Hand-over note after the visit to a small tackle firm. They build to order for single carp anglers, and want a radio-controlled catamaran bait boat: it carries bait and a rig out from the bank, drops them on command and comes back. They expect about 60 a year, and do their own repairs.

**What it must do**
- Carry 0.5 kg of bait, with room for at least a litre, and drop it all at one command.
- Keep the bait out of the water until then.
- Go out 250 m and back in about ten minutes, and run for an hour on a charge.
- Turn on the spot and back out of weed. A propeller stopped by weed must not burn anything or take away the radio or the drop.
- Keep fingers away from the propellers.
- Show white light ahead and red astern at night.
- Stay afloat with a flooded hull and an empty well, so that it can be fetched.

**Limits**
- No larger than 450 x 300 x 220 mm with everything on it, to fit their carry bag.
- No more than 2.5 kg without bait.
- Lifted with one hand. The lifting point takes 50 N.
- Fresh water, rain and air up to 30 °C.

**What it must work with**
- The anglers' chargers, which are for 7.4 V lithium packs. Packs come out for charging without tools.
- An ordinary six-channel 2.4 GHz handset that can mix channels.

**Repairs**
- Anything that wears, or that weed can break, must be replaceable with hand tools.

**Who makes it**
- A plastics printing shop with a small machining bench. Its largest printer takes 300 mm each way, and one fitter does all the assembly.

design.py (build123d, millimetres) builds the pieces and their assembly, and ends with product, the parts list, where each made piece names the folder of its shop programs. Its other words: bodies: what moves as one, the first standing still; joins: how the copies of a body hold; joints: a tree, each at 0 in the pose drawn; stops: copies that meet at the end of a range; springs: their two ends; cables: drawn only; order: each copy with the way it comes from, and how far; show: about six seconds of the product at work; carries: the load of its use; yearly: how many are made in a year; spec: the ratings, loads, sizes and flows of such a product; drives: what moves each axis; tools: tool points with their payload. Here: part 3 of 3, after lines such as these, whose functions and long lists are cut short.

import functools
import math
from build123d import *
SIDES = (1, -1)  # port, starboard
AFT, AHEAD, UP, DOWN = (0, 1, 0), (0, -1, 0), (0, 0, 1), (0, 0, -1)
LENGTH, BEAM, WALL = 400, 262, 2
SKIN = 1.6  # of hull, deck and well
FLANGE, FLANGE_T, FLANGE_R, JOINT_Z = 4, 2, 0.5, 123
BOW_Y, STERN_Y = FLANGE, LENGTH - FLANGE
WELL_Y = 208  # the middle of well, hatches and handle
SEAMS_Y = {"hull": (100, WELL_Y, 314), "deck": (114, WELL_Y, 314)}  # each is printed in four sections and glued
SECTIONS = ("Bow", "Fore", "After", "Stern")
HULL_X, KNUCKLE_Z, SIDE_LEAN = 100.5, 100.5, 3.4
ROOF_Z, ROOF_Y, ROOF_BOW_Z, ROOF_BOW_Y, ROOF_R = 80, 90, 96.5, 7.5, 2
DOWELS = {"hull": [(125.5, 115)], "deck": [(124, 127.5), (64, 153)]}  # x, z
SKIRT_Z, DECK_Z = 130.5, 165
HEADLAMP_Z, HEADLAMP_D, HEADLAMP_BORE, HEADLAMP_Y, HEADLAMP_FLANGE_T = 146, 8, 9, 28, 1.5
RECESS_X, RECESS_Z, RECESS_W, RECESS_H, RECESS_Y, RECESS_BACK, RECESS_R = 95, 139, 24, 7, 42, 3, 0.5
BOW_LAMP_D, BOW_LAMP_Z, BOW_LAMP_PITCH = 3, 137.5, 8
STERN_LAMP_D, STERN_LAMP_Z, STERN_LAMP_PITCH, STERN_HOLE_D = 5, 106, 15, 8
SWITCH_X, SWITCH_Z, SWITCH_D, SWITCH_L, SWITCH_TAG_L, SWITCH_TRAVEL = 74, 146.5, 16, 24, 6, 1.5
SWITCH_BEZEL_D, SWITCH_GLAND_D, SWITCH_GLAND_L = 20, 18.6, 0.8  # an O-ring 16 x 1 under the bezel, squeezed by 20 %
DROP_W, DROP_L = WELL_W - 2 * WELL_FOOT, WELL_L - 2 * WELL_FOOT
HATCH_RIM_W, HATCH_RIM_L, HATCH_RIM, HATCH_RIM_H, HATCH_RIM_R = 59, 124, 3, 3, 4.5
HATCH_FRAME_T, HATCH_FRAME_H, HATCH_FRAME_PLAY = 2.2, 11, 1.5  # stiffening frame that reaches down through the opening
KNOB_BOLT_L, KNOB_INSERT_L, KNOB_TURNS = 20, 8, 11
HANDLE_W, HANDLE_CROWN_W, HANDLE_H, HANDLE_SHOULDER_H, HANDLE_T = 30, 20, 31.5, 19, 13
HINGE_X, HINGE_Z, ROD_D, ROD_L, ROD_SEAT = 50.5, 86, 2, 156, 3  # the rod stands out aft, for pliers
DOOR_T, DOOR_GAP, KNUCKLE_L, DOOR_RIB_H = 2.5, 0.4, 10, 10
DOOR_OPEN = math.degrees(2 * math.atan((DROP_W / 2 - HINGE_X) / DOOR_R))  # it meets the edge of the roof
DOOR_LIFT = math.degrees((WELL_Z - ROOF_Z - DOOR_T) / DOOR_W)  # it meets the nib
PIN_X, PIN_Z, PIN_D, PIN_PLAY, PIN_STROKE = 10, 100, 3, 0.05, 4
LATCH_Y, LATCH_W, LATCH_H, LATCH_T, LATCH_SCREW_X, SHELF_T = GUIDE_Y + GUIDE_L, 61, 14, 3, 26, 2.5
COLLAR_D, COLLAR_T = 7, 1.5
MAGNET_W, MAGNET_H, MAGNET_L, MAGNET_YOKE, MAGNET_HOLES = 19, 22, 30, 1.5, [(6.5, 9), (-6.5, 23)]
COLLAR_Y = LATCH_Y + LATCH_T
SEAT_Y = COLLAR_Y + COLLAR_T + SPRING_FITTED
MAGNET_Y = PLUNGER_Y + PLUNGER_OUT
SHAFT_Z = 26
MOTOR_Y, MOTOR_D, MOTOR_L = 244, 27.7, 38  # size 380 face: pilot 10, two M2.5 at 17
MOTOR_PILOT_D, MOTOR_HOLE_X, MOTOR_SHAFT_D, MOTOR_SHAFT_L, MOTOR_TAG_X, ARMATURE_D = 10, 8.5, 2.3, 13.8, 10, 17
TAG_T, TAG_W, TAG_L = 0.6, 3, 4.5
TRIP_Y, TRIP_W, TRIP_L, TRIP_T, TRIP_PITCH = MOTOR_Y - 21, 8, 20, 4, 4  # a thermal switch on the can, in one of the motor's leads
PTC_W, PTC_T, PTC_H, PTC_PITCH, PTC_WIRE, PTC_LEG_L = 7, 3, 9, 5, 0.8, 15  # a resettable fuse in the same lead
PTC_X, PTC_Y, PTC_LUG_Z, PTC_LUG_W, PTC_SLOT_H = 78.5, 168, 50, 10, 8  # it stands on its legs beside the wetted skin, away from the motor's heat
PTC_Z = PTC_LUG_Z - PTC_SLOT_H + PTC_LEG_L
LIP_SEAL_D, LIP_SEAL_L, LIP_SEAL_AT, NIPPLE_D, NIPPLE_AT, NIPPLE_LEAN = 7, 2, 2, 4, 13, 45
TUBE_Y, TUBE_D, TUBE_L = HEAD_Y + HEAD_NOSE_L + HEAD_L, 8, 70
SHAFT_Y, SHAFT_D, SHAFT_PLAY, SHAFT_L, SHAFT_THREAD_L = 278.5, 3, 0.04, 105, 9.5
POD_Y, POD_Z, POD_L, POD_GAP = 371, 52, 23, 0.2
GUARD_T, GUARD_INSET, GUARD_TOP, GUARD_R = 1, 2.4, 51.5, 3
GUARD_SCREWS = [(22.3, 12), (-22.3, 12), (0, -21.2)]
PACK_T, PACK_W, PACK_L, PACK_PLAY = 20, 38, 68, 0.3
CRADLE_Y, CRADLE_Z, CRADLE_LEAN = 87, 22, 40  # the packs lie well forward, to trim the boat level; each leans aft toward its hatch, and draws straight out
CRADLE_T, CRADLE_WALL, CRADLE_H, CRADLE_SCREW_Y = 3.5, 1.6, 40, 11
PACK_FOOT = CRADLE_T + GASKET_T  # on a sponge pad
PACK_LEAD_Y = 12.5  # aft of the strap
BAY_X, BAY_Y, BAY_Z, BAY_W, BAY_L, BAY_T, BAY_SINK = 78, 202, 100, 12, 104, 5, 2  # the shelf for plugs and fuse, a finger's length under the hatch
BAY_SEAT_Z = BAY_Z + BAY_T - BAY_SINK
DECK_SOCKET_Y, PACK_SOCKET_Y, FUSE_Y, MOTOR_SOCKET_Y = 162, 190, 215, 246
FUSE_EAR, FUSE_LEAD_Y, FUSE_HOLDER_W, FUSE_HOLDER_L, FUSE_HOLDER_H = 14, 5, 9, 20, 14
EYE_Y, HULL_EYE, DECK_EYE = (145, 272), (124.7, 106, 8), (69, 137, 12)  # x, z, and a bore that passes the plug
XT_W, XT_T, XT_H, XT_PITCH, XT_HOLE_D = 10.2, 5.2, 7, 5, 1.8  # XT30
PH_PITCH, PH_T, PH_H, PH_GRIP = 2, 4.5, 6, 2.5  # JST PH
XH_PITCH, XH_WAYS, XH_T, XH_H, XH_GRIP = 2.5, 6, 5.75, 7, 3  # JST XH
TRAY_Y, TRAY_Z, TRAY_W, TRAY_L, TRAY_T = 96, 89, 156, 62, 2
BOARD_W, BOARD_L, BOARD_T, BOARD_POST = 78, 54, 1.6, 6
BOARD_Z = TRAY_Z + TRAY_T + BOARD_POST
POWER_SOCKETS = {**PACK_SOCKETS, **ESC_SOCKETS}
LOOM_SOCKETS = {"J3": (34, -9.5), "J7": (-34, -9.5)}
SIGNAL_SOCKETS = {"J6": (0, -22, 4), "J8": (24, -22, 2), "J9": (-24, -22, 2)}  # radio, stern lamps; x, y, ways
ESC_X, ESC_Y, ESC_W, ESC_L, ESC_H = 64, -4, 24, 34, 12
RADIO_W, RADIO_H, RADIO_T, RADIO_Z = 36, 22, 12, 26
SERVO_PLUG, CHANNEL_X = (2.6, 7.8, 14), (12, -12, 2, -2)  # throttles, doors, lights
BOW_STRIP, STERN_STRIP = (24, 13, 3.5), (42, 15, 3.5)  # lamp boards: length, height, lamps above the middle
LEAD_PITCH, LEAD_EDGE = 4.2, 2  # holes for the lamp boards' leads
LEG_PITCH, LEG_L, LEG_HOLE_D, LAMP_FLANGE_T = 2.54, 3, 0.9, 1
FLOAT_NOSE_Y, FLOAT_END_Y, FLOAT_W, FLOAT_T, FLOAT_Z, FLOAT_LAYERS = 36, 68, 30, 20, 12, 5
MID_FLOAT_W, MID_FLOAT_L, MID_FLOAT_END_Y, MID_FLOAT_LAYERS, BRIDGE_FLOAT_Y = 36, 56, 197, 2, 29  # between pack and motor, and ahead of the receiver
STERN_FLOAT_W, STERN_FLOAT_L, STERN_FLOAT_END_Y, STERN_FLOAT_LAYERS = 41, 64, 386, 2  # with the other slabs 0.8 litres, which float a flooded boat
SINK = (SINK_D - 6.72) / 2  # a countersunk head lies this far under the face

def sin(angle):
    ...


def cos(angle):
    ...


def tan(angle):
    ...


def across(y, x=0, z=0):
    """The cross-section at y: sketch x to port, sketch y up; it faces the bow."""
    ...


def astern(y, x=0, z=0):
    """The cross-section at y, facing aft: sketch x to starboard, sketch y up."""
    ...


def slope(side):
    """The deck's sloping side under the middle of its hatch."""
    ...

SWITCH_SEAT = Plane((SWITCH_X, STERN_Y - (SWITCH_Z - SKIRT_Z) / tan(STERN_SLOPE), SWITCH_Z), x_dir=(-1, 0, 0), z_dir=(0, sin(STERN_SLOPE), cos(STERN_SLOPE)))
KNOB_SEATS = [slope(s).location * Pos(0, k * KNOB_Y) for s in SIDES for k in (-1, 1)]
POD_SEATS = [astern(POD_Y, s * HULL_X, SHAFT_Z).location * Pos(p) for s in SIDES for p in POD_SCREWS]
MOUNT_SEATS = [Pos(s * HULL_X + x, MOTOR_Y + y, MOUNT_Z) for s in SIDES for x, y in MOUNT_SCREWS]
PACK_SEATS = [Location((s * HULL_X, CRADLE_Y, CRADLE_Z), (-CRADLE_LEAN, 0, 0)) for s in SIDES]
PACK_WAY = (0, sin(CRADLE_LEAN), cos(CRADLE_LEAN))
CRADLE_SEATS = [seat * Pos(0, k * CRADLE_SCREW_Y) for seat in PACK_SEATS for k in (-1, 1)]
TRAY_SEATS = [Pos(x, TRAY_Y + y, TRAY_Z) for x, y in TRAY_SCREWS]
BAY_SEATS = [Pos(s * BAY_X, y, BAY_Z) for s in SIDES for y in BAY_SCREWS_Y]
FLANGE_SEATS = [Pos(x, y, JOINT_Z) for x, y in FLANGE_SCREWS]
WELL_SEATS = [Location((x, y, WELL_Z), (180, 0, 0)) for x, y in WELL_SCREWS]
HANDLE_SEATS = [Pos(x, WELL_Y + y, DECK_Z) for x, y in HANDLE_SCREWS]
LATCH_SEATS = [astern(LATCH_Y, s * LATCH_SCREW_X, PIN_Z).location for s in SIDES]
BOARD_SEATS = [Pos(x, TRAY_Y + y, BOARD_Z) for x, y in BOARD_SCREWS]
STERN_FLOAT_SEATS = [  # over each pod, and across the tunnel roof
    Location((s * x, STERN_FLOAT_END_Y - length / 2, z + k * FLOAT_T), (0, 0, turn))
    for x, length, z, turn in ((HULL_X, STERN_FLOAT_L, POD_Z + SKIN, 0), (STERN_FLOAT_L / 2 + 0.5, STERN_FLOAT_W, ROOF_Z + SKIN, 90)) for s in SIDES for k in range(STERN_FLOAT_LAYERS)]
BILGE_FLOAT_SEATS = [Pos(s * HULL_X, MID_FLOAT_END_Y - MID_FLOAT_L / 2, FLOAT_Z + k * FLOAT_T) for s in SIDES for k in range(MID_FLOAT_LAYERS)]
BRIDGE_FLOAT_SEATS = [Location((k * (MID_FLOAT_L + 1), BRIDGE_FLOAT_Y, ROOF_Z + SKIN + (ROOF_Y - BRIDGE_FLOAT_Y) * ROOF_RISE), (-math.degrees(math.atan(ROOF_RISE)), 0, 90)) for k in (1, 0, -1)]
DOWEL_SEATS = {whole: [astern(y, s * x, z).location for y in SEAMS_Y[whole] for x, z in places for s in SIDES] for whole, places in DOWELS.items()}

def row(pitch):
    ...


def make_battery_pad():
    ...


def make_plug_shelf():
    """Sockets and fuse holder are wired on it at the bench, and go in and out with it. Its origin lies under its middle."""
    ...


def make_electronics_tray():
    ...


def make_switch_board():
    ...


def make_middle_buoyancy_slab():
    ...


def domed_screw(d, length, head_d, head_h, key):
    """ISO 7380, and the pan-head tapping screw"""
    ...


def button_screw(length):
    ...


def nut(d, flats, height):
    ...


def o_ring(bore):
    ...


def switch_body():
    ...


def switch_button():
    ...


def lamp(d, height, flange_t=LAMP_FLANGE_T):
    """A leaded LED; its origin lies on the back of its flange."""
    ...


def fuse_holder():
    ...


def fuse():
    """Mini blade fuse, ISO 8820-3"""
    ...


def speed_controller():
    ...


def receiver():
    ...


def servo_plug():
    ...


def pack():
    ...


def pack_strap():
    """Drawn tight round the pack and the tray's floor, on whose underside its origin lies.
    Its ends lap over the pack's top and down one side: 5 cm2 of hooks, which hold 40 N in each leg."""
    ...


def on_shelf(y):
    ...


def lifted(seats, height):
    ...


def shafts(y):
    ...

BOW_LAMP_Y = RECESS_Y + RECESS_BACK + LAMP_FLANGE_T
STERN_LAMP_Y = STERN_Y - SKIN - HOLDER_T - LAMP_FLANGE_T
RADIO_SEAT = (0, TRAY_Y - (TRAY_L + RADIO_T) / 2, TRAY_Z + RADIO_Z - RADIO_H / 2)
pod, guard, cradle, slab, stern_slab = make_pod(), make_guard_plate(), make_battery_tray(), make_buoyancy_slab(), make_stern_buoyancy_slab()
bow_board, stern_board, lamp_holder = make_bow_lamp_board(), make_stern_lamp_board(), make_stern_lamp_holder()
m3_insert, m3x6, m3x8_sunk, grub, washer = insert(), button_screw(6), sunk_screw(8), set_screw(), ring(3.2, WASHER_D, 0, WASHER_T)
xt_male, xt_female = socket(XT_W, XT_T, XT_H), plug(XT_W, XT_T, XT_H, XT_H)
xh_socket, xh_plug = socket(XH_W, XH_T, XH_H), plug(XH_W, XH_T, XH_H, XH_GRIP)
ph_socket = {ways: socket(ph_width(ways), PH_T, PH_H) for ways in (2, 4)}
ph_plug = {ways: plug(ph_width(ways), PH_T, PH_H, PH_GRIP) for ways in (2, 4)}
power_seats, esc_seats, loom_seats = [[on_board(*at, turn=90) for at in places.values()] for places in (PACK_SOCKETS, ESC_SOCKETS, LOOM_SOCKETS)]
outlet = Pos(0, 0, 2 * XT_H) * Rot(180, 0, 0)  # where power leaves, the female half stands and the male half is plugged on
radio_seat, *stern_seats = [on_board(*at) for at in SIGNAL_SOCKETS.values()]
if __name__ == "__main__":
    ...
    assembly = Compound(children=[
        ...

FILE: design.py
        *[seat * m3_insert for seat in POD_SEATS],  # Pod insert
        *[seat * m3x6 for seat in lifted(POD_SEATS, WALL)],  # Pod screw
        *[seat * guard for seat in shafts(POD_Y + POD_L - GUARD_T)],  # Guard plate
        *[seat * Pos(at) * domed_screw(2.2, 6.5, 4.2, 1.8, 1.8) for seat in shafts(POD_Y + POD_L) for at in GUARD_SCREWS],  # Guard screw

        *[Pos(s * HULL_X, 0, FLOAT_Z + k * FLOAT_T) * slab for s in SIDES for k in range(FLOAT_LAYERS)],  # Buoyancy slab
        *[seat * stern_slab for seat in STERN_FLOAT_SEATS],  # Stern buoyancy slab
        *[seat * make_middle_buoyancy_slab() for seat in (*BILGE_FLOAT_SEATS, *BRIDGE_FLOAT_SEATS)],  # Middle buoyancy slab
        *[seat * cradle for seat in PACK_SEATS],  # Battery tray
        *[seat * m3_insert for seat in CRADLE_SEATS],  # Battery tray insert
        *[seat * m3x8_sunk for seat in lifted(CRADLE_SEATS, CRADLE_T - SINK)],  # Battery tray screw
        *[seat * make_battery_pad() for seat in lifted(PACK_SEATS, CRADLE_T)],  # Battery pad
        *[seat * pack() for seat in lifted(PACK_SEATS, PACK_FOOT)],  # Battery
        *[seat * Rot(0, 0, 90 - 90 * s) * pack_strap() for s, seat in zip(SIDES, PACK_SEATS)],  # Battery strap
        *[Pos(s * BAY_X, BAY_Y, BAY_Z) * make_plug_shelf() for s in SIDES],  # Plug shelf
        *[seat * m3_insert for seat in BAY_SEATS],  # Shelf insert
        *[seat * button_screw(8) for seat in lifted(BAY_SEATS, BAY_T)],  # Shelf screw
        *[seat * xh_socket for seat in on_shelf(DECK_SOCKET_Y)],  # Deck socket
        *[seat * xh_plug for seat in lifted(on_shelf(DECK_SOCKET_Y), XH_H)],  # Deck plug
        *[seat * xt_male for seat in on_shelf(PACK_SOCKET_Y)],  # Battery socket
        *[seat * xt_female for seat in lifted(on_shelf(PACK_SOCKET_Y), XT_H)],  # Battery plug
        *[seat * outlet * Pos(0, 0, XT_H) * xt_female for seat in on_shelf(MOTOR_SOCKET_Y)],  # Motor socket
        *[seat * outlet * xt_male for seat in on_shelf(MOTOR_SOCKET_Y)],  # Motor plug
        *[Pos(s * BAY_X, FUSE_Y, BAY_SEAT_Z) * fuse_holder() for s in SIDES],  # Fuse holder
        *[Pos(s * BAY_X, FUSE_Y, BAY_SEAT_Z + FUSE_HOLDER_H) * fuse() for s in SIDES],  # Fuse

        Pos(0, TRAY_Y, TRAY_Z) * make_electronics_tray(),  # Electronics tray-1
        *[seat * m3_insert for seat in TRAY_SEATS],  # Tray insert
        *[seat * m3x6 for seat in lifted(TRAY_SEATS, TRAY_T)],  # Tray screw
        Pos(0, TRAY_Y, BOARD_Z) * make_switch_board(),  # Switch board-1
        *[seat * m3_insert for seat in BOARD_SEATS],  # Board insert
        *[seat * m3x6 for seat in lifted(BOARD_SEATS, BOARD_T)],  # Board screw
        *[seat * xt_male for seat in power_seats],  # Power socket
        *[seat * xt_female for seat in lifted(power_seats, XT_H)],  # Power plug
        *[seat * outlet * Pos(0, 0, XT_H) * xt_female for seat in esc_seats],  # Controller socket
        *[seat * outlet * xt_male for seat in esc_seats],  # Controller plug
        radio_seat * ph_socket[4],  # Radio socket-1
        radio_seat * Pos(0, 0, PH_H) * ph_plug[4],  # Radio plug-1
        *[seat * xh_socket for seat in loom_seats],  # Loom socket
        *[seat * xh_plug for seat in lifted(loom_seats, XH_H)],  # Loom plug
        *[seat * ph_socket[2] for seat in stern_seats],  # Lamp socket
        *[seat * ph_plug[2] for seat in lifted(stern_seats, PH_H)],  # Lamp plug
        *[Pos(s * ESC_X, TRAY_Y + ESC_Y, TRAY_Z + TRAY_T) * speed_controller() for s in SIDES],  # Speed controller
        Pos(RADIO_SEAT) * receiver(),  # Receiver-1
        *[Pos(RADIO_SEAT) * Pos(x, 0, RADIO_H) * servo_plug() for x in CHANNEL_X],  # Servo plug
        SWITCH_SEAT.location * switch_body(),  # Switch body-1
        SWITCH_SEAT.location * switch_button(),  # Switch button-1
        SWITCH_SEAT.offset(SWITCH_GLAND_L / 2).location * o_ring(SWITCH_D),  # Switch seal-1
        SWITCH_SEAT.offset(-SKIN - 2.5).location * nut(SWITCH_D, 19, 2.5),  # Switch nut-1

        across(HEADLAMP_Y + HEADLAMP_FLANGE_T, 0, HEADLAMP_Z).location * lamp(HEADLAMP_D, 10, HEADLAMP_FLANGE_T),  # Headlamp-1
        *[across(BOW_LAMP_Y, s * RECESS_X + x, BOW_LAMP_Z).location * lamp(BOW_LAMP_D, 5.2) for s in SIDES for x in row(BOW_LAMP_PITCH)],  # Bow lamp
        *[astern(BOW_LAMP_Y, s * RECESS_X, BOW_LAMP_Z).location * bow_board for s in SIDES],  # Bow lamp board
        *[astern(STERN_Y - SKIN, s * HULL_X, STERN_LAMP_Z).location * lamp_holder for s in SIDES],  # Stern lamp holder
        *[astern(STERN_LAMP_Y, s * HULL_X + x, STERN_LAMP_Z).location * lamp(STERN_LAMP_D, 8.6) for s in SIDES for x in row(STERN_LAMP_PITCH)],  # Stern lamp
        *[across(STERN_LAMP_Y, s * HULL_X, STERN_LAMP_Z).location * stern_board for s in SIDES],  # Stern lamp board
    ])


# ---------------------------------------------------------------- wiring

POWER_WIRE, SIGNAL_WIRE, LOOM_D, WIRE_BEND = 2.4, 1.2, 4, 3.4  # 1.5 mm2, 0.25 mm2, six of those in a sleeve; bend radius in diameters
SERVO_TOP = RADIO_SEAT[2] + RADIO_H + SERVO_PLUG[2] / 2


def wire(d, colour, corners, side=1):
    """A wire along straight runs with round bends; its corners are given for the port side."""
    points = [Vector(side * x, y, z) for x, y, z in corners]
    ways = [(b - a).normalized() for a, b in zip(points, points[1:])]
    through = [(points[0], ways[0])]
    for corner, before, after in zip(points[1:], ways, ways[1:]):
        reach = WIRE_BEND * d * tan(before.get_angle(after) / 2)
        through += [(corner - before * reach, before), (corner + after * reach, after)]
    through.append((points[-1], ways[-1]))
    return {"d": d, "finish": f"{colour} plastic", "through": [["frame", tuple(at), tuple(way)] for at, way in through]}


def twin(d, route, side=1):
    """A red and a black wire side by side; each corner comes with the red wire's offset from it."""
    return [wire(d, colour, [tuple(Vector(at) + Vector(offset) * k) for at, offset in route], side) for colour, k in (("red", 1), ("black", -1))]


def board_plug(reference, pin=None):
    """Where the wires leave a plug on the switch board: its middle, or the given way of a signal plug."""
    if reference in SIGNAL_SOCKETS:
        x, y, ways = SIGNAL_SOCKETS[reference]
        return x + (pin - (ways + 1) / 2) * PH_PITCH, TRAY_Y + y, BOARD_Z + BOARD_T + PH_H + PH_GRIP
    x, y = {**POWER_SOCKETS, **LOOM_SOCKETS}[reference]
    return x, TRAY_Y + y, BOARD_Z + BOARD_T + (2 * XT_H if reference in POWER_SOCKETS else XH_H + XH_GRIP)


def deck_plug(pair):
    """Where a pair of wires leaves the deck's plug: -1 the foremost, 1 the aftmost."""
    return BAY_X, DECK_SOCKET_Y + 2 * pair * XH_PITCH, BAY_SEAT_Z + XH_H + XH_GRIP


def at_height(point, z):
    return point[0], point[1], z


def power_wires(side):
    """Pack, fuse, switch board, speed controller; then resettable fuse, thermal switch and motor in series.
    All but the pack's own lead keep inboard or aft of its way out."""
    half, plug_top = XT_PITCH / 2, BAY_SEAT_Z + 2 * XT_H
    pack, pack_plug = (PACK_SEATS[0] * Pos(0, PACK_LEAD_Y, PACK_FOOT + PACK_L)).position, (BAY_X, PACK_SOCKET_Y, plug_top)
    under_hatch, across_pack = pack + Vector(PACK_WAY) * (130 - pack.Z) / cos(CRADLE_LEAN), (0, half * cos(CRADLE_LEAN), -half * sin(CRADLE_LEAN))
    minus, plus = [(BAY_X, PACK_SOCKET_Y + k * half, BAY_SEAT_Z) for k in (-1, 1)]
    fuse_in, fuse_out = [(BAY_X, FUSE_Y + k * FUSE_LEAD_Y, BAY_SEAT_Z) for k in (-1, 1)]
    yellow, blue = [(BAY_X, MOTOR_SOCKET_Y + k * half, BAY_SEAT_Z) for k in (-1, 1)]
    inlet_x, inlet_y, inlet_z = board_plug("J1")
    inlet_plus, inlet_minus, outlet = (inlet_x, inlet_y + half, inlet_z), (inlet_x, inlet_y - half, inlet_z), board_plug("J4")
    esc_fore, esc_aft, esc_z = TRAY_Y + ESC_Y - ESC_L / 2, TRAY_Y + ESC_Y + ESC_L / 2, TRAY_Z + TRAY_T + ESC_H / 2
    inner_tag, tag = [(HULL_X + k * MOTOR_TAG_X, MOTOR_Y - MOTOR_L - TAG_L / 2, SHAFT_Z + TAG_W / 2) for k in (-1, 1)]
    ptc_z = (PTC_LUG_Z + PTC_Z) / 2
    ptc_in, ptc_out = [(PTC_X, PTC_Y + k * (PTC_PITCH + PTC_WIRE) / 2, ptc_z) for k in (-1, 1)]
    trip_in, trip_out = [(HULL_X + k * TRIP_PITCH / 2, TRIP_Y + TRIP_L / 2, SHAFT_Z + (MOTOR_D + TRIP_T) / 2) for k in (-1, 1)]
    aft, outboard = (0, half, 0), (half, 0, 0)
    return [
        *twin(POWER_WIRE, [(pack, across_pack), (under_hatch, across_pack), (at_height(pack_plug, 130), aft), (pack_plug, aft)], side),
        wire(POWER_WIRE, "red", [plus, at_height(plus, 90), at_height(fuse_in, 90), fuse_in], side),
        wire(POWER_WIRE, "red", [fuse_out, at_height(fuse_out, 86), (86, 138, 86), (86, 138, 122), (86, inlet_plus[1], 122), at_height(inlet_plus, 122), inlet_plus], side),
        wire(POWER_WIRE, "black", [minus, at_height(minus, 81.5), (82, 138, 81.5), (82, 138, 125.5), (82, inlet_minus[1], 125.5), at_height(inlet_minus, 125.5), inlet_minus], side),
        *twin(POWER_WIRE, [(outlet, aft), (at_height(outlet, 122), aft), ((ESC_X, outlet[1], 122), (half, half, 0)), ((ESC_X, 64, 122), outboard), ((ESC_X, 64, esc_z), outboard),
                           ((ESC_X, esc_fore, esc_z), outboard)], side),
        wire(POWER_WIRE, "yellow", [(68, esc_aft, esc_z + 2), (68, 118, esc_z + 2), (82, 131, esc_z + 2), (82, 131, 75), at_height(yellow, 75), yellow], side),
        wire(POWER_WIRE, "blue", [(68, esc_aft, esc_z - 2), (68, 118, esc_z - 2), (86, 131, esc_z - 2), (86, 131, ptc_z), (PTC_X, 150, ptc_z), ptc_in], side),
        wire(POWER_WIRE, "blue", [ptc_out, (PTC_X, 185, ptc_z), (81, 200, 67), at_height(blue, 67), blue], side),
        *[wire(POWER_WIRE, colour, [at_height(way, plug_top), at_height(way, 128), (95, way[1], 128), (95, way[1], z), *onward], side)
          for colour, way, z, onward in (("yellow", yellow, 54, [at_height(inner_tag, 54), inner_tag]), ("blue", blue, 44, [trip_in]))],
        wire(POWER_WIRE, "blue", [trip_out, (trip_out[0], 242, trip_out[2]), (106, 242, 59), at_height(tag, 59), tag], side),
    ]


def signal_wires(side):
    """The loom from board to shelf, the deck's magnet and bow lamps, the stern lamps, and the controller's radio lead."""
    loom, shelf, stern_plug = board_plug("J3"), at_height(deck_plug(0), BAY_SEAT_Z), board_plug("J8", 1.5)
    ways_apart, stacked, abreast = (0, XH_PITCH / 2, 0), Vector(0, 0, 0.8), (0.8, 0, 0)
    pins_apart = Vector(-side * PH_PITCH / 2, 0, 0)
    pads_apart = Vector(side * LEAD_PITCH / 2, 0, 0)  # on both sides, plus is the port hole of a bow lamp board and the starboard hole of a stern one
    eye_x, eye_z, coil = DECK_EYE[0], DECK_EYE[1] - 2, (PIN_X, MAGNET_Y + MAGNET_L / 2, PIN_Z + MAGNET_H / 2)
    bow = (RECESS_X, BOW_LAMP_Y + BOARD_T, BOW_LAMP_Z - BOW_STRIP[2] - BOW_STRIP[1] / 2 + LEAD_EDGE)
    stern = (HULL_X, STERN_LAMP_Y - BOARD_T, STERN_LAMP_Z - STERN_STRIP[2] - STERN_STRIP[1] / 2 + LEAD_EDGE)
    throttle, esc = (CHANNEL_X[0], RADIO_SEAT[1], SERVO_TOP), (ESC_X - 9, TRAY_Y + ESC_Y - ESC_L / 2, TRAY_Z + TRAY_T + ESC_H / 2)
    return [
        wire(LOOM_D, "grey", [loom, at_height(loom, 131), (76, 133, 131), (76, 133, 86), at_height(shelf, 86), shelf], side),
        *twin(SIGNAL_WIRE, [(deck_plug(1), ways_apart), (at_height(deck_plug(1), eye_z), (0.8, 1, 0)), ((eye_x, 200, eye_z), abreast), ((eye_x, 290, eye_z), (0.8, 0.6, 0)),
                            (at_height(coil, eye_z), (0, 1.5, 0)), (coil, (0, 1.5, 0))], side),
        *twin(SIGNAL_WIRE, [(deck_plug(-1), ways_apart), (at_height(deck_plug(-1), 136), (0, 1, 0.8)), ((eye_x + 1, 150, 136), stacked), ((eye_x + 1, 138, 136), stacked),
                            ((RECESS_X - 5, 100, 136), stacked), ((RECESS_X, 56, bow[2]), pads_apart), (bow, pads_apart)], side),
        *twin(SIGNAL_WIRE, [(stern_plug, pins_apart), (at_height(stern_plug, 113), pins_apart + stacked * side), ((110, 110, 113), stacked * side), ((HULL_EYE[0] - 2, 132, HULL_EYE[1]), stacked * side),
                            ((HULL_EYE[0] - 2, 290, HULL_EYE[1]), stacked * side), ((HULL_X, 370, stern[2]), -pads_apart), (stern, -pads_apart)], side),
        wire(SIGNAL_WIRE, "orange", [throttle, at_height(throttle, 139), (esc[0], 60, 139), (esc[0], 60, esc[2]), esc], side),  # flat, two cores
    ]


def harness():
    """Both sides; the middle pair of the deck's plug serves the main switch to port and the headlamp to starboard."""
    half, stacked, abreast, middle, ways_apart = XT_PITCH / 2, (0, 0, 0.8), (0.8, 0, 0), deck_plug(0), (0, XH_PITCH / 2, 0)
    tags, behind = [tuple(SWITCH_SEAT.offset(-SWITCH_L - SWITCH_TAG_L - more).origin) for more in (0, 15)]
    eye_x, eye_z, legs = DECK_EYE[0], DECK_EYE[1] + 3, (-LEG_PITCH / 2, 0, 0)
    channels = [((x, RADIO_SEAT[1] + y, SERVO_TOP), board_plug("J6", pin), colour, z) for x, y, pin, colour, z in
                ((CHANNEL_X[2], 2.5, 4, "black", 138), (CHANNEL_X[2], 0, 3, "red", 140), (CHANNEL_X[2], -2.5, 2, "white", 142), (CHANNEL_X[3], -2.5, 1, "white", 140))]
    return [
        *[cable for side in SIDES for cable in (*power_wires(side), *signal_wires(side))],
        *twin(SIGNAL_WIRE, [(middle, ways_apart), (at_height(middle, eye_z), (0.8, 1, 0)), ((eye_x, 200, eye_z), abreast), ((eye_x, 290, eye_z), abreast), (behind, (half, 0, 0)), (tags, (half, 0, 0))]),
        *twin(SIGNAL_WIRE, [(middle, ways_apart), (at_height(middle, eye_z), (0, 1, 0.8)), ((eye_x, 151, eye_z), stacked), ((eye_x, 126, eye_z), stacked), ((22, 84, HEADLAMP_Z), stacked),
                            ((0, 50, HEADLAMP_Z), legs), ((0, HEADLAMP_Y + HEADLAMP_FLANGE_T + LEG_L, HEADLAMP_Z), legs)], -1),
        *[wire(SIGNAL_WIRE, colour, [start, at_height(start, z), at_height(end, z), end]) for start, end, colour, z in channels],
    ]


# ---------------------------------------------------------------- product


def copies(name, *numbers):
    return [f"{name}-{n}" for n in numbers]


def first(name, count):
    return copies(name, *range(1, count + 1))


def put(names, way, travel, **more):
    return {"put": [names] if isinstance(names, str) else names, "from": tuple(way), "travel": travel, **more}


def seated(name, seats, travel=20):
    """Steps that bring each copy in along the axis of its seat."""
    ways = {}
    for n, seat in enumerate(seats, 1):
        ways.setdefault(tuple(round(v, 6) for v in seat.z_axis.direction), []).append(f"{name}-{n}")
    return [put(names, way, travel) for way, names in ways.items()]


def section_at(point, whole):
    return f"{SECTIONS[sum(point.Y > y for y in SEAMS_Y[whole])]} {whole}-1"


def joined(name, seats, whole, how, depths=(0,)):
    """Joins each copy to the sections of hull or deck that it lies in, at these depths along its seat."""
    return [[f"{name}-{n}", section_at((seat * Pos(0, 0, depth)).position, whole), how] for n, seat in enumerate(seats, 1) for depth in depths]


def bonded(whole):
    """Steps that dowel and glue the sections together, from the bow aft."""
    dowels, steps = first(f"{whole.title()} dowel", len(DOWEL_SEATS[whole])), [{"put": [f"Bow {whole}-1"]}]
    count = len(SIDES) * len(DOWELS[whole])
    for k, name in enumerate(SECTIONS[1:]):
        steps += [put(dowels[count * k:count * (k + 1)], AFT, 15), put(f"{name} {whole}-1", AFT, 20)]
    return steps


def made(material, finish, *names, **more):
    return {name: {"folder": name.lower().replace(" ", "_"), "material": material, "finish": finish, **more} for name in names}


def thread(male, d, pitch, start, end):
    return {"male": male, "d": d, "pitch": pitch, "from": start, "to": end}


NAVY, BLACK, STAINLESS = "#04125a plastic", "black plastic", "stainless steel"
A2 = {"material": "stainless steel 304", "finish": STAINLESS}
BLACK_A2 = {"material": "stainless steel 304", "finish": "black oxide"}
MOTOR = "brushed DC motor, size 380, 7.4 V 16 W, 8.5 A stalled, with suppression capacitors"
MAGNET = "open-frame pull solenoid 7.4 V 18 W at 10 % duty, 3 ohm, plunger 8 mm with 60 degree cone and T-slot, 7.5 N at 4 mm"
SWITCH = "latching push switch 16 mm, IP67, 12 V 3 A"
NAMES = {1: "port", 2: "starboard"}
SIDE = {1: 1, 2: -1}

pieces = {
    **made("ABS", NAVY, *[f"{name} {whole}" for whole in ("hull", "deck") for name in SECTIONS]),
    **made("ABS", NAVY, "Handle", "Hatch", "Knob", "Port door", "Starboard door", "Pod", "Stern lamp holder", "Latch bracket", "Battery tray", "Plug shelf", "Electronics tray"),
    **made("aluminium 5052-H32", "black anodised aluminium", "Motor mount"),
    **made("PA12", BLACK, "Port propeller", "Starboard propeller"),
    **made("stainless steel 304", STAINLESS, "Guard plate", "Hinge rod", "Pin spring"),

    **made("stainless steel 303", STAINLESS, "Release pin"),
    **made("stainless steel 303", STAINLESS, "Propeller shaft", threads=[thread(True, 3, 0.5, (0, 0, SHAFT_L - SHAFT_THREAD_L), (0, 0, SHAFT_L))]),
    **made("brass C360", "brass", "Pin guide", "Stern tube", "Coupling cup", "Coupling ball"),
    **made("phosphor bronze", "bronze", "Shaft bush", "Tube head"),
    **made("foam", "black foam", "Deck gasket", "Well gasket", "Hatch gasket", "Battery pad"),  # soft closed-cell silicone sponge
    **made("foam", "white foam", "Buoyancy slab", "Middle buoyancy slab", "Stern buoyancy slab"),  # closed-cell polyethylene, 30 kg/m3
    **made("FR4", "green plastic", "Switch board", "Bow lamp board", "Stern lamp board"),
    **{f"{name} insert": {"bought": "INSERT M3x4"} for name in ("Flange", "Well", "Latch", "Mount", "Pod", "Battery tray", "Shelf", "Tray", "Board")},
    "Handle insert": {"bought": "INSERT M4x6"},
    "Knob insert": {"bought": "INSERT M4x8"},
    "Propeller insert": {"bought": "INSERT M3x6"},
    **{f"{name} screw": {"bought": "ISO7380 M3x6", **A2} for name in ("Latch", "Mount", "Tray", "Board")},
    **{f"{name} screw": {"bought": "ISO7380 M3x6", **BLACK_A2} for name in ("Flange", "Pod")},
    "Shelf screw": {"bought": "ISO7380 M3x8", **A2},
    **{f"{name} screw": {"bought": "ISO10642 M3x8", **A2} for name in ("Well", "Battery tray")},
    **{f"{name} screw": {"bought": "ISO4026 M3x3", **A2} for name in ("Cup", "Shaft")},
    "Handle screw": {"bought": "ISO4762 M4x10", **BLACK_A2},
    "Motor screw": {"bought": "ISO4762 M2.5x6", **A2},
    "Magnet screw": {"bought": "ISO4762 M2x5", **A2},
    "Guard screw": {"bought": "TAPPING 2.2x6.5", **A2},
    "Knob bolt": {"bought": "ISO4017 M4x20", **A2},
    "Lock nut": {"bought": "ISO4032 M3", **A2},
    **{f"{name} washer": {"bought": "ISO7089 M3", **A2} for name in ("Thrust", "Gland")},
    "Head washer": {"bought": "large washer ISO 7093, 3.2 x 9 x 0.8", **A2},
    "Motor washer": {"bought": "ISO7089 M2.5", **A2},
    "Hull dowel": {"bought": "ISO2338 2x10", **A2},
    "Deck dowel": {"bought": "ISO2338 2x10", **A2},
    "Cross pin": {"bought": "ISO2338 2x10", **A2},
    "Pin seal": {"bought": "ORING 2.8x1", "material": "rubber NBR"},  # 50 Shore A, greased
    "Shaft seal": {"bought": "radial shaft lip seal 3 x 7 x 2", "material": "rubber NBR", "finish": "black rubber", "grams": 0.1},
    "Snap ring": {"bought": "round wire snap ring for bores, DIN 7993 B 7", "material": "stainless spring steel 301", "finish": STAINLESS, "grams": 0.07, "flexible": True},
    "Grease nipple": {"bought": "grease nipple M4, 45 degrees, with ball valve", "material": "brass C360", "finish": "nickel", "grams": 1.8, "threads": [thread(True, NIPPLE_D, 0.7, (0, 0, 0), (0, 0, -3))]},
    "Switch seal": {"bought": "ORING 16x1", "material": "rubber NBR"},
    "Motor can": {"bought": MOTOR, "finish": "zinc steel", "grams": 48, "threads": [thread(False, 2.5, 0.45, (s * MOTOR_HOLE_X, 0, 0), (s * MOTOR_HOLE_X, 0, -4)) for s in SIDES]},
    "Motor rotor": {"bought": MOTOR, "finish": "steel", "grams": 22},
    "Thermal switch": {"bought": "bimetal thermal switch KSD9700, insulated, normally closed, 12 V 10 A, opens at 95 C, resets by itself at 70 C", "finish": "white plastic", "grams": 1.5},
    "Motor tie": {"bought": "cable tie 2.5 x 140, heat-stabilised", "material": "PA6", "finish": BLACK, "grams": 0.3},
    "Resettable fuse": {"bought": "resettable PTC fuse RGEF300, 16 V, holds 3 A, trips from 5.1 A", "finish": "yellow plastic", "grams": 0.4},
    "Magnet frame": {"bought": MAGNET, "finish": "zinc steel", "grams": 52, "threads": [thread(False, 2, 0.4, (x, -MAGNET_H / 2, z), (x, SHELF_T - MAGNET_H / 2, z)) for x, z in MAGNET_HOLES]},
    "Magnet plunger": {"bought": MAGNET, "finish": "nickel", "grams": 8},
    "Battery": {"bought": "Li-ion battery pack 2S 18650, 7.4 V 3.4 Ah, 10 A, with protection board and thermistor", "finish": "#2a6fd0 plastic", "grams": 109},
    "Battery strap": {"bought": "hook-and-loop strap 12 x 250, back to back", "material": "fabric", "finish": "black fabric", "grams": 2},
    **{name: {"bought": f"XT30 {half}, 15 A", "material": "PA6", "finish": "yellow plastic", "grams": 1} for half, names in (
        ("male connector", ("Battery socket", "Power socket", "Controller plug", "Motor plug")),
        ("female connector", ("Battery plug", "Power plug", "Controller socket", "Motor socket"))) for name in names},
    **{f"{name} {half}": {"bought": f"JST PH {half}, {ways} ways, 2 A", "material": "PA6", "finish": "white plastic", "grams": 0.1 * ways} for name, ways in (("Radio", 4), ("Lamp", 2)) for half in ("socket", "plug")},
    **{f"{name} {half}": {"bought": f"JST XH {half}, {XH_WAYS} ways, 3 A", "material": "PA6", "finish": "white plastic", "grams": 0.7} for name in ("Loom", "Deck") for half in ("socket", "plug")},
    "Servo plug": {"bought": "JR servo plug, 3 ways", "material": "PA6", "finish": BLACK, "grams": 0.4},
    "Fuse holder": {"bought": "mini blade fuse holder 32 V 20 A, with leads", "material": "PA6", "finish": BLACK, "grams": 6},
    "Fuse": {"bought": "mini blade fuse 32 V 7.5 A", "finish": "#8a5a2b plastic", "grams": 0.6},
    "Speed controller": {"bought": "reversible brushed speed controller 7.4 V 20 A, with 5 V 1 A regulator and fail-safe", "finish": "red paint", "grams": 22},  # its leads are drawn among the cables
    "Receiver": {"bought": "radio receiver 2.4 GHz, 6 channels, 5 V 0.2 W", "material": "ABS", "finish": BLACK, "grams": 9},
    "Switch body": {"bought": SWITCH, "finish": BLACK, "grams": 11, "threads": [thread(True, SWITCH_D, 1, (0, 0, 0), (0, 0, -12))]},
    "Switch button": {"bought": SWITCH, "finish": BLACK, "grams": 1},
    "Switch nut": {"bought": "panel nut M16 x 1", "material": "brass C360", "finish": "nickel", "grams": 2, "threads": [thread(False, SWITCH_D, 1, (0, 0, 0), (0, 0, 2.5))]},
    "Headlamp": {"bought": "white LED 8 mm, 3 V 0.2 W", "finish": "clear", "grams": 0.8},
    "Bow lamp": {"bought": "white LED 3 mm, 3 V 0.05 W", "finish": "clear", "grams": 0.1},
    "Stern lamp": {"bought": "red LED 5 mm, 2 V 0.03 W", "finish": "#b01818 plastic", "grams": 0.3},
}

# Threads that turn or shake are locked. The mount and magnet screws lie against ABS, which threadlocker crazes: they and the motor screws have a nylon patch
bodies, joints, stops, springs, drives, joins, drive_steps = {"frame": []}, [], [], [], [], [], []
for n, name in NAMES.items():
    side, door, screw = SIDE[n], f"{name.title()} door-1", f"{name.title()} propeller-1"
    fore, aft = 2 * n - 1, 2 * n  # of what each side has twice
    lamps, slabs = range(3 * n - 2, 3 * n + 1), copies("Buoyancy slab", *range(FLOAT_LAYERS * (n - 1) + 1, FLOAT_LAYERS * n + 1))
    turning = ("Motor rotor", "Cup screw", "Coupling ball", "Shaft screw", "Head washer", "Propeller shaft", "Thrust washer", "Lock nut", "Propeller insert")
    locked = [(f"Cup screw-{n}", f"Coupling cup-{fore}"), (f"Shaft screw-{n}", f"Coupling cup-{aft}"), (f"Propeller shaft-{n}", f"Lock nut-{n}"), (f"Propeller shaft-{n}", f"Propeller insert-{n}")]
    shelf_sockets = [f"{kind} socket-{n}" for kind in ("Deck", "Battery", "Motor")]
    bodies[f"{name} propeller"] = [*[f"{piece}-{n}" for piece in turning], *copies("Coupling cup", fore, aft), *copies("Cross pin", fore, aft), screw]
    bodies[f"{name} door"] = [door]
    bodies[f"{name} pin"] = [f"Release pin-{n}", f"Magnet plunger-{n}"]
    bodies[f"{name} hatch"] = [f"Hatch-{n}", f"Hatch gasket-{n}"]
    joints += [
        {"name": f"{name} propeller", "type": "hinge", "on": "frame", "moves": f"{name} propeller", "at": (side * HULL_X, TUBE_Y + TUBE_L / 2, SHAFT_Z), "axis": (0, side, 0)},
        {"name": f"{name} pin", "type": "slide", "on": "frame", "moves": f"{name} pin", "at": (side * PIN_X, LATCH_Y, PIN_Z), "axis": AFT, "range": (0, PIN_STROKE)},
        {"name": f"{name} door", "type": "hinge", "on": "frame", "moves": f"{name} door", "at": (side * HINGE_X, WELL_Y, HINGE_Z), "axis": (0, -side, 0),
         "range": (-DOOR_LIFT, DOOR_OPEN), "after": {f"{name} pin": PIN_STROKE}, "holds_by": [f"Release pin-{n}", door]},
        {"name": f"{name} hatch", "type": "slide", "on": "frame", "moves": f"{name} hatch", "at": tuple(slope(side).origin), "axis": tuple(slope(side).z_dir),
         "range": (0, HATCH_FRAME_H + HATCH_RIM_H + 1), "comes_out": True, "after": {f"{name} {end} knob": KNOB_TURNS * 360 for end in ("fore", "after")}, "holds_by": [f"Knob-{fore}", f"Hatch-{n}"]},
    ]
    for k, end in ((fore, "fore"), (aft, "after")):
        bodies[f"{name} {end} knob"] = [f"Knob-{k}", f"Knob bolt-{k}"]
        joints.append({"name": f"{name} {end} knob", "type": "screw", "on": "frame", "moves": f"{name} {end} knob", "at": tuple(KNOB_SEATS[k - 1].position), "axis": tuple(slope(side).z_dir),
                       "pitch": 0.7, "range": (0, KNOB_TURNS * 360), "comes_out": True})
        joins += [[f"Knob bolt-{k}", f"Knob-{k}", "glue"], [f"Cross pin-{k}", f"Coupling ball-{n}", "press"]]
    stops += [
        {"joint": f"{name} pin", "at": 0, "between": [f"Release pin-{n}", "Latch bracket-1"]},
        {"joint": f"{name} pin", "at": PIN_STROKE, "between": [f"Magnet plunger-{n}", f"Magnet frame-{n}"]},
        {"joint": f"{name} door", "at": -DOOR_LIFT, "between": [door, "Fore deck-1"]},
        {"joint": f"{name} door", "at": DOOR_OPEN, "between": [door, "After hull-1"]},
    ]
    springs.append({"copy": f"Pin spring-{n}", "from": ["frame", (side * PIN_X, SEAT_Y, PIN_Z)], "to": [f"{name} pin", (side * PIN_X, COLLAR_Y + COLLAR_T, PIN_Z)]})
    # Propeller: with its seal it takes about 9 mN m at 1 m/s and 10 at a standstill. That leaves 5 W of heat in the motor, which can and mount shed at 7 K/W.
    # Pin: spring 1.7 N, O-ring 0.5 N and 4.2 N for each kg on its door: 3.3 N at the rated load, 5.1 N under a well brim-full of wet bait.
    # Magnet: 1,300 ampere-turns at 7.4 V, three quarters of them across the cone's gap, pull 7.5 N at 4 mm; on a spent pack of 6.4 V, 5.6 N.
    drives += [
        {"joint": f"{name} propeller", "by": [f"Motor can-{n}", f"Motor rotor-{n}"], "rated": 0.012, "peak": 0.053, "speed": 8000 * 6},
        {"joint": f"{name} pin", "by": [f"Magnet frame-{n}", f"Magnet plunger-{n}"], "rated": 5.6, "peak": 7.5, "speed": 100},
    ]
    joins += [
        [f"Stern tube-{n}", "Stern hull-1", "glue"], [f"Head washer-{n}", f"Coupling cup-{aft}", "glue"],
        [f"Shaft seal-{n}", f"Tube head-{n}", "press"], [f"Snap ring-{n}", f"Tube head-{n}", "snap"],
        *[[f"{bush}-{n}", f"Stern tube-{n}", "glue"] for bush in ("Tube head", "Shaft bush")],  # medium retaining compound, cured on a mandrel; warmed, they draw out
        [f"Thermal switch-{n}", f"Motor can-{n}", "glue"],  # heat-conducting silicone
        *[[f"Motor tie-{n}", f"{piece}-{n}", "tie"] for piece in ("Motor can", "Thermal switch")],
        [f"Resettable fuse-{n}", "Fore hull-1", "glue"],  # its legs are bedded in neutral-curing silicone
        [f"Pin guide-{n}", "After deck-1", "glue"], [f"Stern lamp holder-{n}", "Stern hull-1", "glue"], *[[socket_copy, f"Plug shelf-{n}", "glue"] for socket_copy in shelf_sockets],
        [f"Hatch gasket-{n}", f"Hatch-{n}", "glue"], [f"Battery pad-{n}", f"Battery tray-{n}", "glue"],
        [f"Propeller insert-{n}", screw, "press"],  # knurled, and melted in
        [f"Hinge rod-{n}", "After deck-1", "glue"],  # silicone sealant, which lets the rod be drawn to change a door
        *[[male, female, "glue"] for male, female in locked],  # medium threadlocker, which a key undoes
        *[[f"Battery strap-{n}", f"{piece}-{n}", "tie"] for piece in ("Battery", "Battery tray")],
        *[[socket_copy.replace("socket", "plug"), socket_copy, "press"] for socket_copy in shelf_sockets], [f"Fuse-{n}", f"Fuse holder-{n}", "press"],  # plugged in by hand
        [f"Speed controller-{n}", "Electronics tray-1", "glue"],  # foam tape
        *[[upper, lower, "glue"] for upper, lower in zip(slabs, ["Bow hull-1", *slabs])],
        *[[f"Bow lamp-{k}", other, how] for k in lamps for other, how in (("Bow deck-1", "glue"), (f"Bow lamp board-{n}", "solder"))],
        *[[f"Stern lamp-{k}", other, how] for k in lamps for other, how in ((f"Stern lamp holder-{n}", "glue"), (f"Stern lamp board-{n}", "solder"))],
    ]
    drive_steps += [
        {"group": f"{name} tube", "steps": [
            {"put": [f"Stern tube-{n}"]}, put(f"Tube head-{n}", AHEAD, 10), put(f"Shaft bush-{n}", AFT, 10), put(f"Grease nipple-{n}", UP, 10),
            put(f"Shaft seal-{n}", AHEAD, 10), put(f"Snap ring-{n}", AHEAD, 10)]},
        {"group": f"{name} ball", "steps": [{"put": [f"Coupling ball-{n}"]}, put(copies("Cross pin", fore, aft), (1, 0, 0), 10)]},
        {"group": f"{name} cup", "steps": [{"put": [f"Coupling cup-{aft}"]}, put(f"Head washer-{n}", AFT, 10)]},
        {"group": f"{name} drive", "steps": [
            {"put": [f"Motor mount-{n}"]}, put([f"Motor can-{n}", f"Motor rotor-{n}"], AHEAD, 20), *[put(copies(f"Motor {piece}", fore, aft), AFT, 10) for piece in ("washer", "screw")],
            put(f"Thermal switch-{n}", UP, 15), {"put": [f"Motor tie-{n}"], "in_place": "tied"},
            {"put": [f"Coupling cup-{fore}"], "path": [(0, 9, 0), (0, 0, 30)]}, put(f"Cup screw-{n}", UP, 10),
            {"put": [f"@{name} ball"], "path": [(0, 7, 0), (0, 0, 30)]}, put(f"@{name} cup", AFT, 25)]},
        {"put": [f"@{name} tube"], "path": [(0, -18, 0), (0, 0, JOINT_Z)]},
        {"put": [f"@{name} drive"], "path": [(0, -4, 0), (0, 0, JOINT_Z)]},  # its after leg slips over the tube's head, and holds it in line while the epoxy cures
        {"group": f"{name} screw", "steps": [{"put": [screw]}, put(f"Propeller insert-{n}", AHEAD, 10)]},
        {"group": f"{name} shaft", "steps": [  # nut and propeller are jammed at the bench
            {"put": [f"Propeller shaft-{n}"]}, put(f"Thrust washer-{n}", AFT, 15), put(f"Lock nut-{n}", AFT, 15), put(f"@{name} screw", AFT, 15)]},
        {"group": f"{name} shelf", "steps": [{"put": [f"Plug shelf-{n}"]}, put([*shelf_sockets, f"Fuse holder-{n}"], UP, 10), put(f"Fuse-{n}", UP, 20)]},
        {"group": f"{name} stern lamps", "steps": [{"put": [f"Stern lamp board-{n}"]}, put(copies("Stern lamp", *lamps), AFT, 10), put(f"Stern lamp holder-{n}", AFT, 15)]},
        {"group": f"{name} bow lamps", "steps": [{"put": [f"Bow lamp board-{n}"]}, put(copies("Bow lamp", *lamps), AHEAD, 10)]},
        {"group": f"{name} lid", "steps": [{"put": [f"Hatch-{n}"]}, put(f"Hatch gasket-{n}", -slope(side).z_dir, 10)]},
        *[{"group": f"knob {k}", "steps": [{"put": [f"Knob-{k}"]}, put(f"Knob bolt-{k}", slope(side).z_dir, 25)]} for k in (fore, aft)],
        {"group": f"{name} pin", "steps": [{"put": [f"Release pin-{n}"]}, put(f"Pin spring-{n}", AFT, 20)]},
        *[{"put": [slab_copy], "path": [(0, 0, JOINT_Z)]} for slab_copy in slabs],
    ]

bodies["switch button"] = ["Switch button-1"]
joints.append({"name": "main switch", "type": "slide", "on": "frame", "moves": "switch button", "at": tuple(SWITCH_SEAT.origin), "axis": tuple(-SWITCH_SEAT.z_dir),
               "range": (0, SWITCH_TRAVEL), "holds_by": ["Switch body-1", "Switch button-1"]})

SOCKETS = ["Radio socket-1", *[f"{kind} socket-{n}" for kind in ("Power", "Controller", "Loom", "Lamp") for n in NAMES]]
STERN_SLABS = first("Stern buoyancy slab", len(STERN_FLOAT_SEATS))
MID_SLABS = first("Middle buoyancy slab", len(BILGE_FLOAT_SEATS) + len(BRIDGE_FLOAT_SEATS))
BILGE_SLABS, BRIDGE_SLABS = MID_SLABS[:len(BILGE_FLOAT_SEATS)], MID_SLABS[len(BILGE_FLOAT_SEATS):]
HULL_INSERTS = {"Flange": FLANGE_SEATS, "Mount": MOUNT_SEATS, "Pod": POD_SEATS, "Battery tray": CRADLE_SEATS, "Shelf": BAY_SEATS, "Tray": TRAY_SEATS}
DECK_INSERTS = {"Well": WELL_SEATS, "Latch": LATCH_SEATS, "Handle": HANDLE_SEATS, "Knob": KNOB_SEATS}
joins += [
    ["Headlamp-1", "Bow deck-1", "glue"],
    *[[gasket, "Fore hull-1", "glue"] for gasket in ("Deck gasket-1", "Well gasket-1")],  # self-adhesive, so that they stay put under the deck
    ["Receiver-1", "Electronics tray-1", "glue"],  # foam tape
    *[[name, STERN_SLABS[k - 1] if k % STERN_FLOAT_LAYERS else "Stern hull-1", "glue"] for k, name in enumerate(STERN_SLABS)],
    *[[name, BILGE_SLABS[k - 1] if k % MID_FLOAT_LAYERS else "Fore hull-1", "glue"] for k, name in enumerate(BILGE_SLABS)],
    *[[name, "Bow hull-1", "glue"] for name in BRIDGE_SLABS],
    # Two-part epoxy; in the hull it fills the lap round each spigot
    *[[f"{fore} {whole}-1", f"{after} {whole}-1", "glue"] for whole in ("hull", "deck") for fore, after in zip(SECTIONS, SECTIONS[1:])],
    *[join for whole, seats in DOWEL_SEATS.items() for join in joined(f"{whole.title()} dowel", seats, whole, "glue", (-1, 1))],
    # The inserts are knurled, and melted in with a hot tip
    *[join for whole, kinds in (("hull", HULL_INSERTS), ("deck", DECK_INSERTS)) for kind, seats in kinds.items() for join in joined(f"{kind} insert", seats, whole, "press")],
    *[[name, "Electronics tray-1", "press"] for name in first("Board insert", 4)],
    # The plugs go in and out by hand
    *[join for name in SOCKETS for join in ([name, "Switch board-1", "solder"], [name.replace("socket", "plug"), name, "press"])],
    *[[name, "Receiver-1", "press"] for name in first("Servo plug", len(CHANNEL_X))],
]

order = [
    *bonded("hull"),
    *[step for kind, seats in HULL_INSERTS.items() for step in seated(f"{kind} insert", seats)],
    *drive_steps,
    *seated("Mount screw", MOUNT_SEATS),
    put(first("Pod", 2), AFT, 50), *seated("Pod screw", POD_SEATS, 45),
    # A shaft goes in from astern with its propeller, and its set screw fixes the end float; a ball-end key through the hatch frees it again
    *[put(f"@{name} shaft", AFT, SHAFT_L + 20) for name in NAMES.values()], put(first("Shaft screw", 2), UP, 10),
    put(first("Guard plate", 2), AFT, 20), put(first("Guard screw", 6), AFT, 20),
    *[put(name, UP, ROOF_Z) for name in STERN_SLABS],
    put(first("Battery tray", 2), PACK_WAY, DECK_Z), *seated("Battery tray screw", CRADLE_SEATS), put(first("Battery pad", 2), PACK_WAY, DECK_Z),
    *[put(name, UP, JOINT_Z) for name in BILGE_SLABS], {"put": BRIDGE_SLABS, "path": [(0, 5, 0), (0, 0, 40)]}, put(first("Resettable fuse", 2), UP, ROOF_Z),
    *[{"put": [f"@{name} shelf"], "path": [(8 * SIDE[n], 0, 0), (0, 0, 40)]} for n, name in NAMES.items()], *seated("Shelf screw", BAY_SEATS), put(first("Motor plug", 2), UP, 20),
    *[{"put": [f"@{name} stern lamps"], "path": [(0, -20, 0), (-2 * SIDE[n], 0, 0), (0, 0, 40)]} for n, name in NAMES.items()],
    {"group": "board", "steps": [{"put": ["Switch board-1"]}, put(SOCKETS, UP, 10)]},
    {"group": "electronics", "steps": [
        {"put": ["Electronics tray-1"]}, *seated("Board insert", BOARD_SEATS), put("@board", UP, 40), *seated("Board screw", BOARD_SEATS),
        put(first("Speed controller", 2), UP, 20), put("Receiver-1", AHEAD, 20), put(first("Servo plug", len(CHANNEL_X)), UP, 15)]},
    put("@electronics", UP, 50), *seated("Tray screw", TRAY_SEATS),
    put([name.replace("socket", "plug") for name in SOCKETS], UP, 20),
    put("Deck gasket-1", UP, 10), put("Well gasket-1", UP, 50),
    {"group": "latch", "steps": [
        {"put": ["Latch bracket-1"]}, *[put(f"@{name} pin", UP, 20) for name in NAMES.values()],
        *[put([f"Magnet frame-{n}", f"Magnet plunger-{n}"], UP, 30) for n in NAMES], put(first("Magnet screw", 4), DOWN, 10)]},
    {"group": "deck", "steps": [
        *bonded("deck"),
        *[step for kind, seats in DECK_INSERTS.items() for step in seated(f"{kind} insert", seats)],
        put("Port door-1", DOWN, 30), put("Starboard door-1", DOWN, 30), put(first("Hinge rod", 2), AFT, ROD_L + 5),
        put(first("Pin guide", 2), AFT, 15), put(first("Pin seal", 2), AFT, 10), put(first("Gland washer", 2), AFT, 10),  # grease keeps them in their seats
        put("@latch", AFT, 25), *seated("Latch screw", LATCH_SEATS),
        *[{"put": [f"@{name} bow lamps"], "path": [(0, 15, 0), (0, 0, -30)]} for name in NAMES.values()],
        {"put": ["Headlamp-1"], "path": [(0, 40, 0), (0, 0, -40)]},
        put("Switch seal-1", SWITCH_SEAT.z_dir, 10), put(["Switch body-1", "Switch button-1"], SWITCH_SEAT.z_dir, 40), put("Switch nut-1", -SWITCH_SEAT.z_dir, 30),
        put("Handle-1", UP, 20), *seated("Handle screw", HANDLE_SEATS, 30)]},
    put("@deck", UP, 70), *seated("Flange screw", FLANGE_SEATS), *seated("Well screw", WELL_SEATS),
    put(first("Battery", 2), PACK_WAY, 200),  # packs and plugs go in through the hatches; no wire ties the deck to the hull before that
    {"put": first("Battery strap", 2), "in_place": "tied"},  # threaded through its tray at the bench, and closed over the pack
    *[{"put": [f"Deck plug-{n}", f"Battery plug-{n}"], "path": [(0, 0, 10), (20 * side, 0, 0), (0, 0, ROOF_Z)]} for n, side in SIDE.items()],
    *[put(f"@{name} lid", slope(SIDE[n]).z_dir, 20) for n, name in NAMES.items()],
    *[put(f"@knob {k}", seat.z_axis.direction, 25) for k, seat in enumerate(KNOB_SEATS, 1)],
]

product = {
    "name": "RC catamaran bait boat",
    "yearly": 60,
    "pieces": pieces,
    "bodies": bodies,
    "joins": joins,
    "joints": joints,
    "stops": stops,
    "springs": springs,
    "drives": drives,
    "tools": [{"on": f"{name.title()} door-1", "at": (SIDE[n] * DROP_W / 4, WELL_Y, ROOF_Z + DOOR_T), "payload_kg": 0.25} for n, name in NAMES.items()],
    # Rails. 7.4 V, one for each side, never joined: a pack of 10 A, its XT30 plug and 7.5 A fuse, J1 or J2, and two transistors of 45 A (Q4 to Q7).
    # The main switch, by the port deck plug and J3, works all four with 0.2 mA: open or unplugged, it stops everything.
    # Motors: 1.8 A at full speed and 8.5 A stalled each, from the 20 A controllers on J4 and J5, by the motor plugs, in 1.5 mm2; the controllers cut out when the signal is lost.
    # Weed in a propeller: through pack and leads a stalled motor takes 6.6 A, or 5.7 A from a spent pack, and its resettable fuse trips in about 8 or 15 s.
    # Less than its 5.1 A, from a dragging screw or a stall at part throttle, heats the can until the thermal switch opens, well above the can's running heat.
    # Both lie in the motor's own circuit, so magnet, radio and lamps work on, and both come back as they cool with the throttle shut.
    # The blade fuse carries a stall, and opens on a short circuit.
    # Magnets: 2.5 A each from its side's rail, in a pulse that the chip ends after half a second, from Q1 and Q2 with flyback diodes, by J3 and J7 and the deck plugs, in 0.25 mm2.
    # The well is one room, so one radio channel fires both.
    # Lamps: 0.2 A in all from Q3, fed by either rail through a diode; each has its resistor, the headlamp's on the board (R13); bow lamps and headlamp by the deck plugs, stern lamps on J8 and J9.
    # 5 V: 0.25 A from the board's regulator behind the same diodes, for its chip and, by J6, the receiver, whose channels 3 and 4 come back the same way.
    # The controllers' own 5 V cores are left out of their plugs. Every lead is soldered and sleeved at the bench, and bedded in silicone against pull.
    # The chip's program, and the handset that mixes both throttles, are left out
    "cables": harness(),
    "order": order,
    "show": [
        {"light": True, "seconds": 0.4},
        {"move": {"port propeller": 1080, "starboard propeller": 1080}, "seconds": 1.5, "steady": True},
        {"move": {"port propeller": 1620, "starboard propeller": 540}, "seconds": 0.8, "steady": True},
        {"move": {"port pin": PIN_STROKE, "starboard pin": PIN_STROKE}, "seconds": 0.4},
        {"move": {"port door": 90, "starboard door": 90}, "seconds": 1},
        {"move": {"port pin": 0, "starboard pin": 0}, "seconds": 0.3},
        {"move": {"port propeller": 540, "starboard propeller": -540}, "seconds": 1.5, "steady": True},
    ],
    "carries": [{"on": ["Port door-1", "Starboard door-1"], "newtons": 5}],
    "spec": {
        "size": [BEAM + 2 * FLANGE, LENGTH, 195],
        "grams": 1900,
        "volts": 7.4,
        "watts": 34,  # at full throttle on fresh packs, with the lights on
        "run_hours": 1,
        "loads": [{"on": "Handle-1", "newtons": 50, "way": UP, "at": (0, WELL_Y, DECK_Z + HANDLE_H - HANDLE_T)}],
    },
}
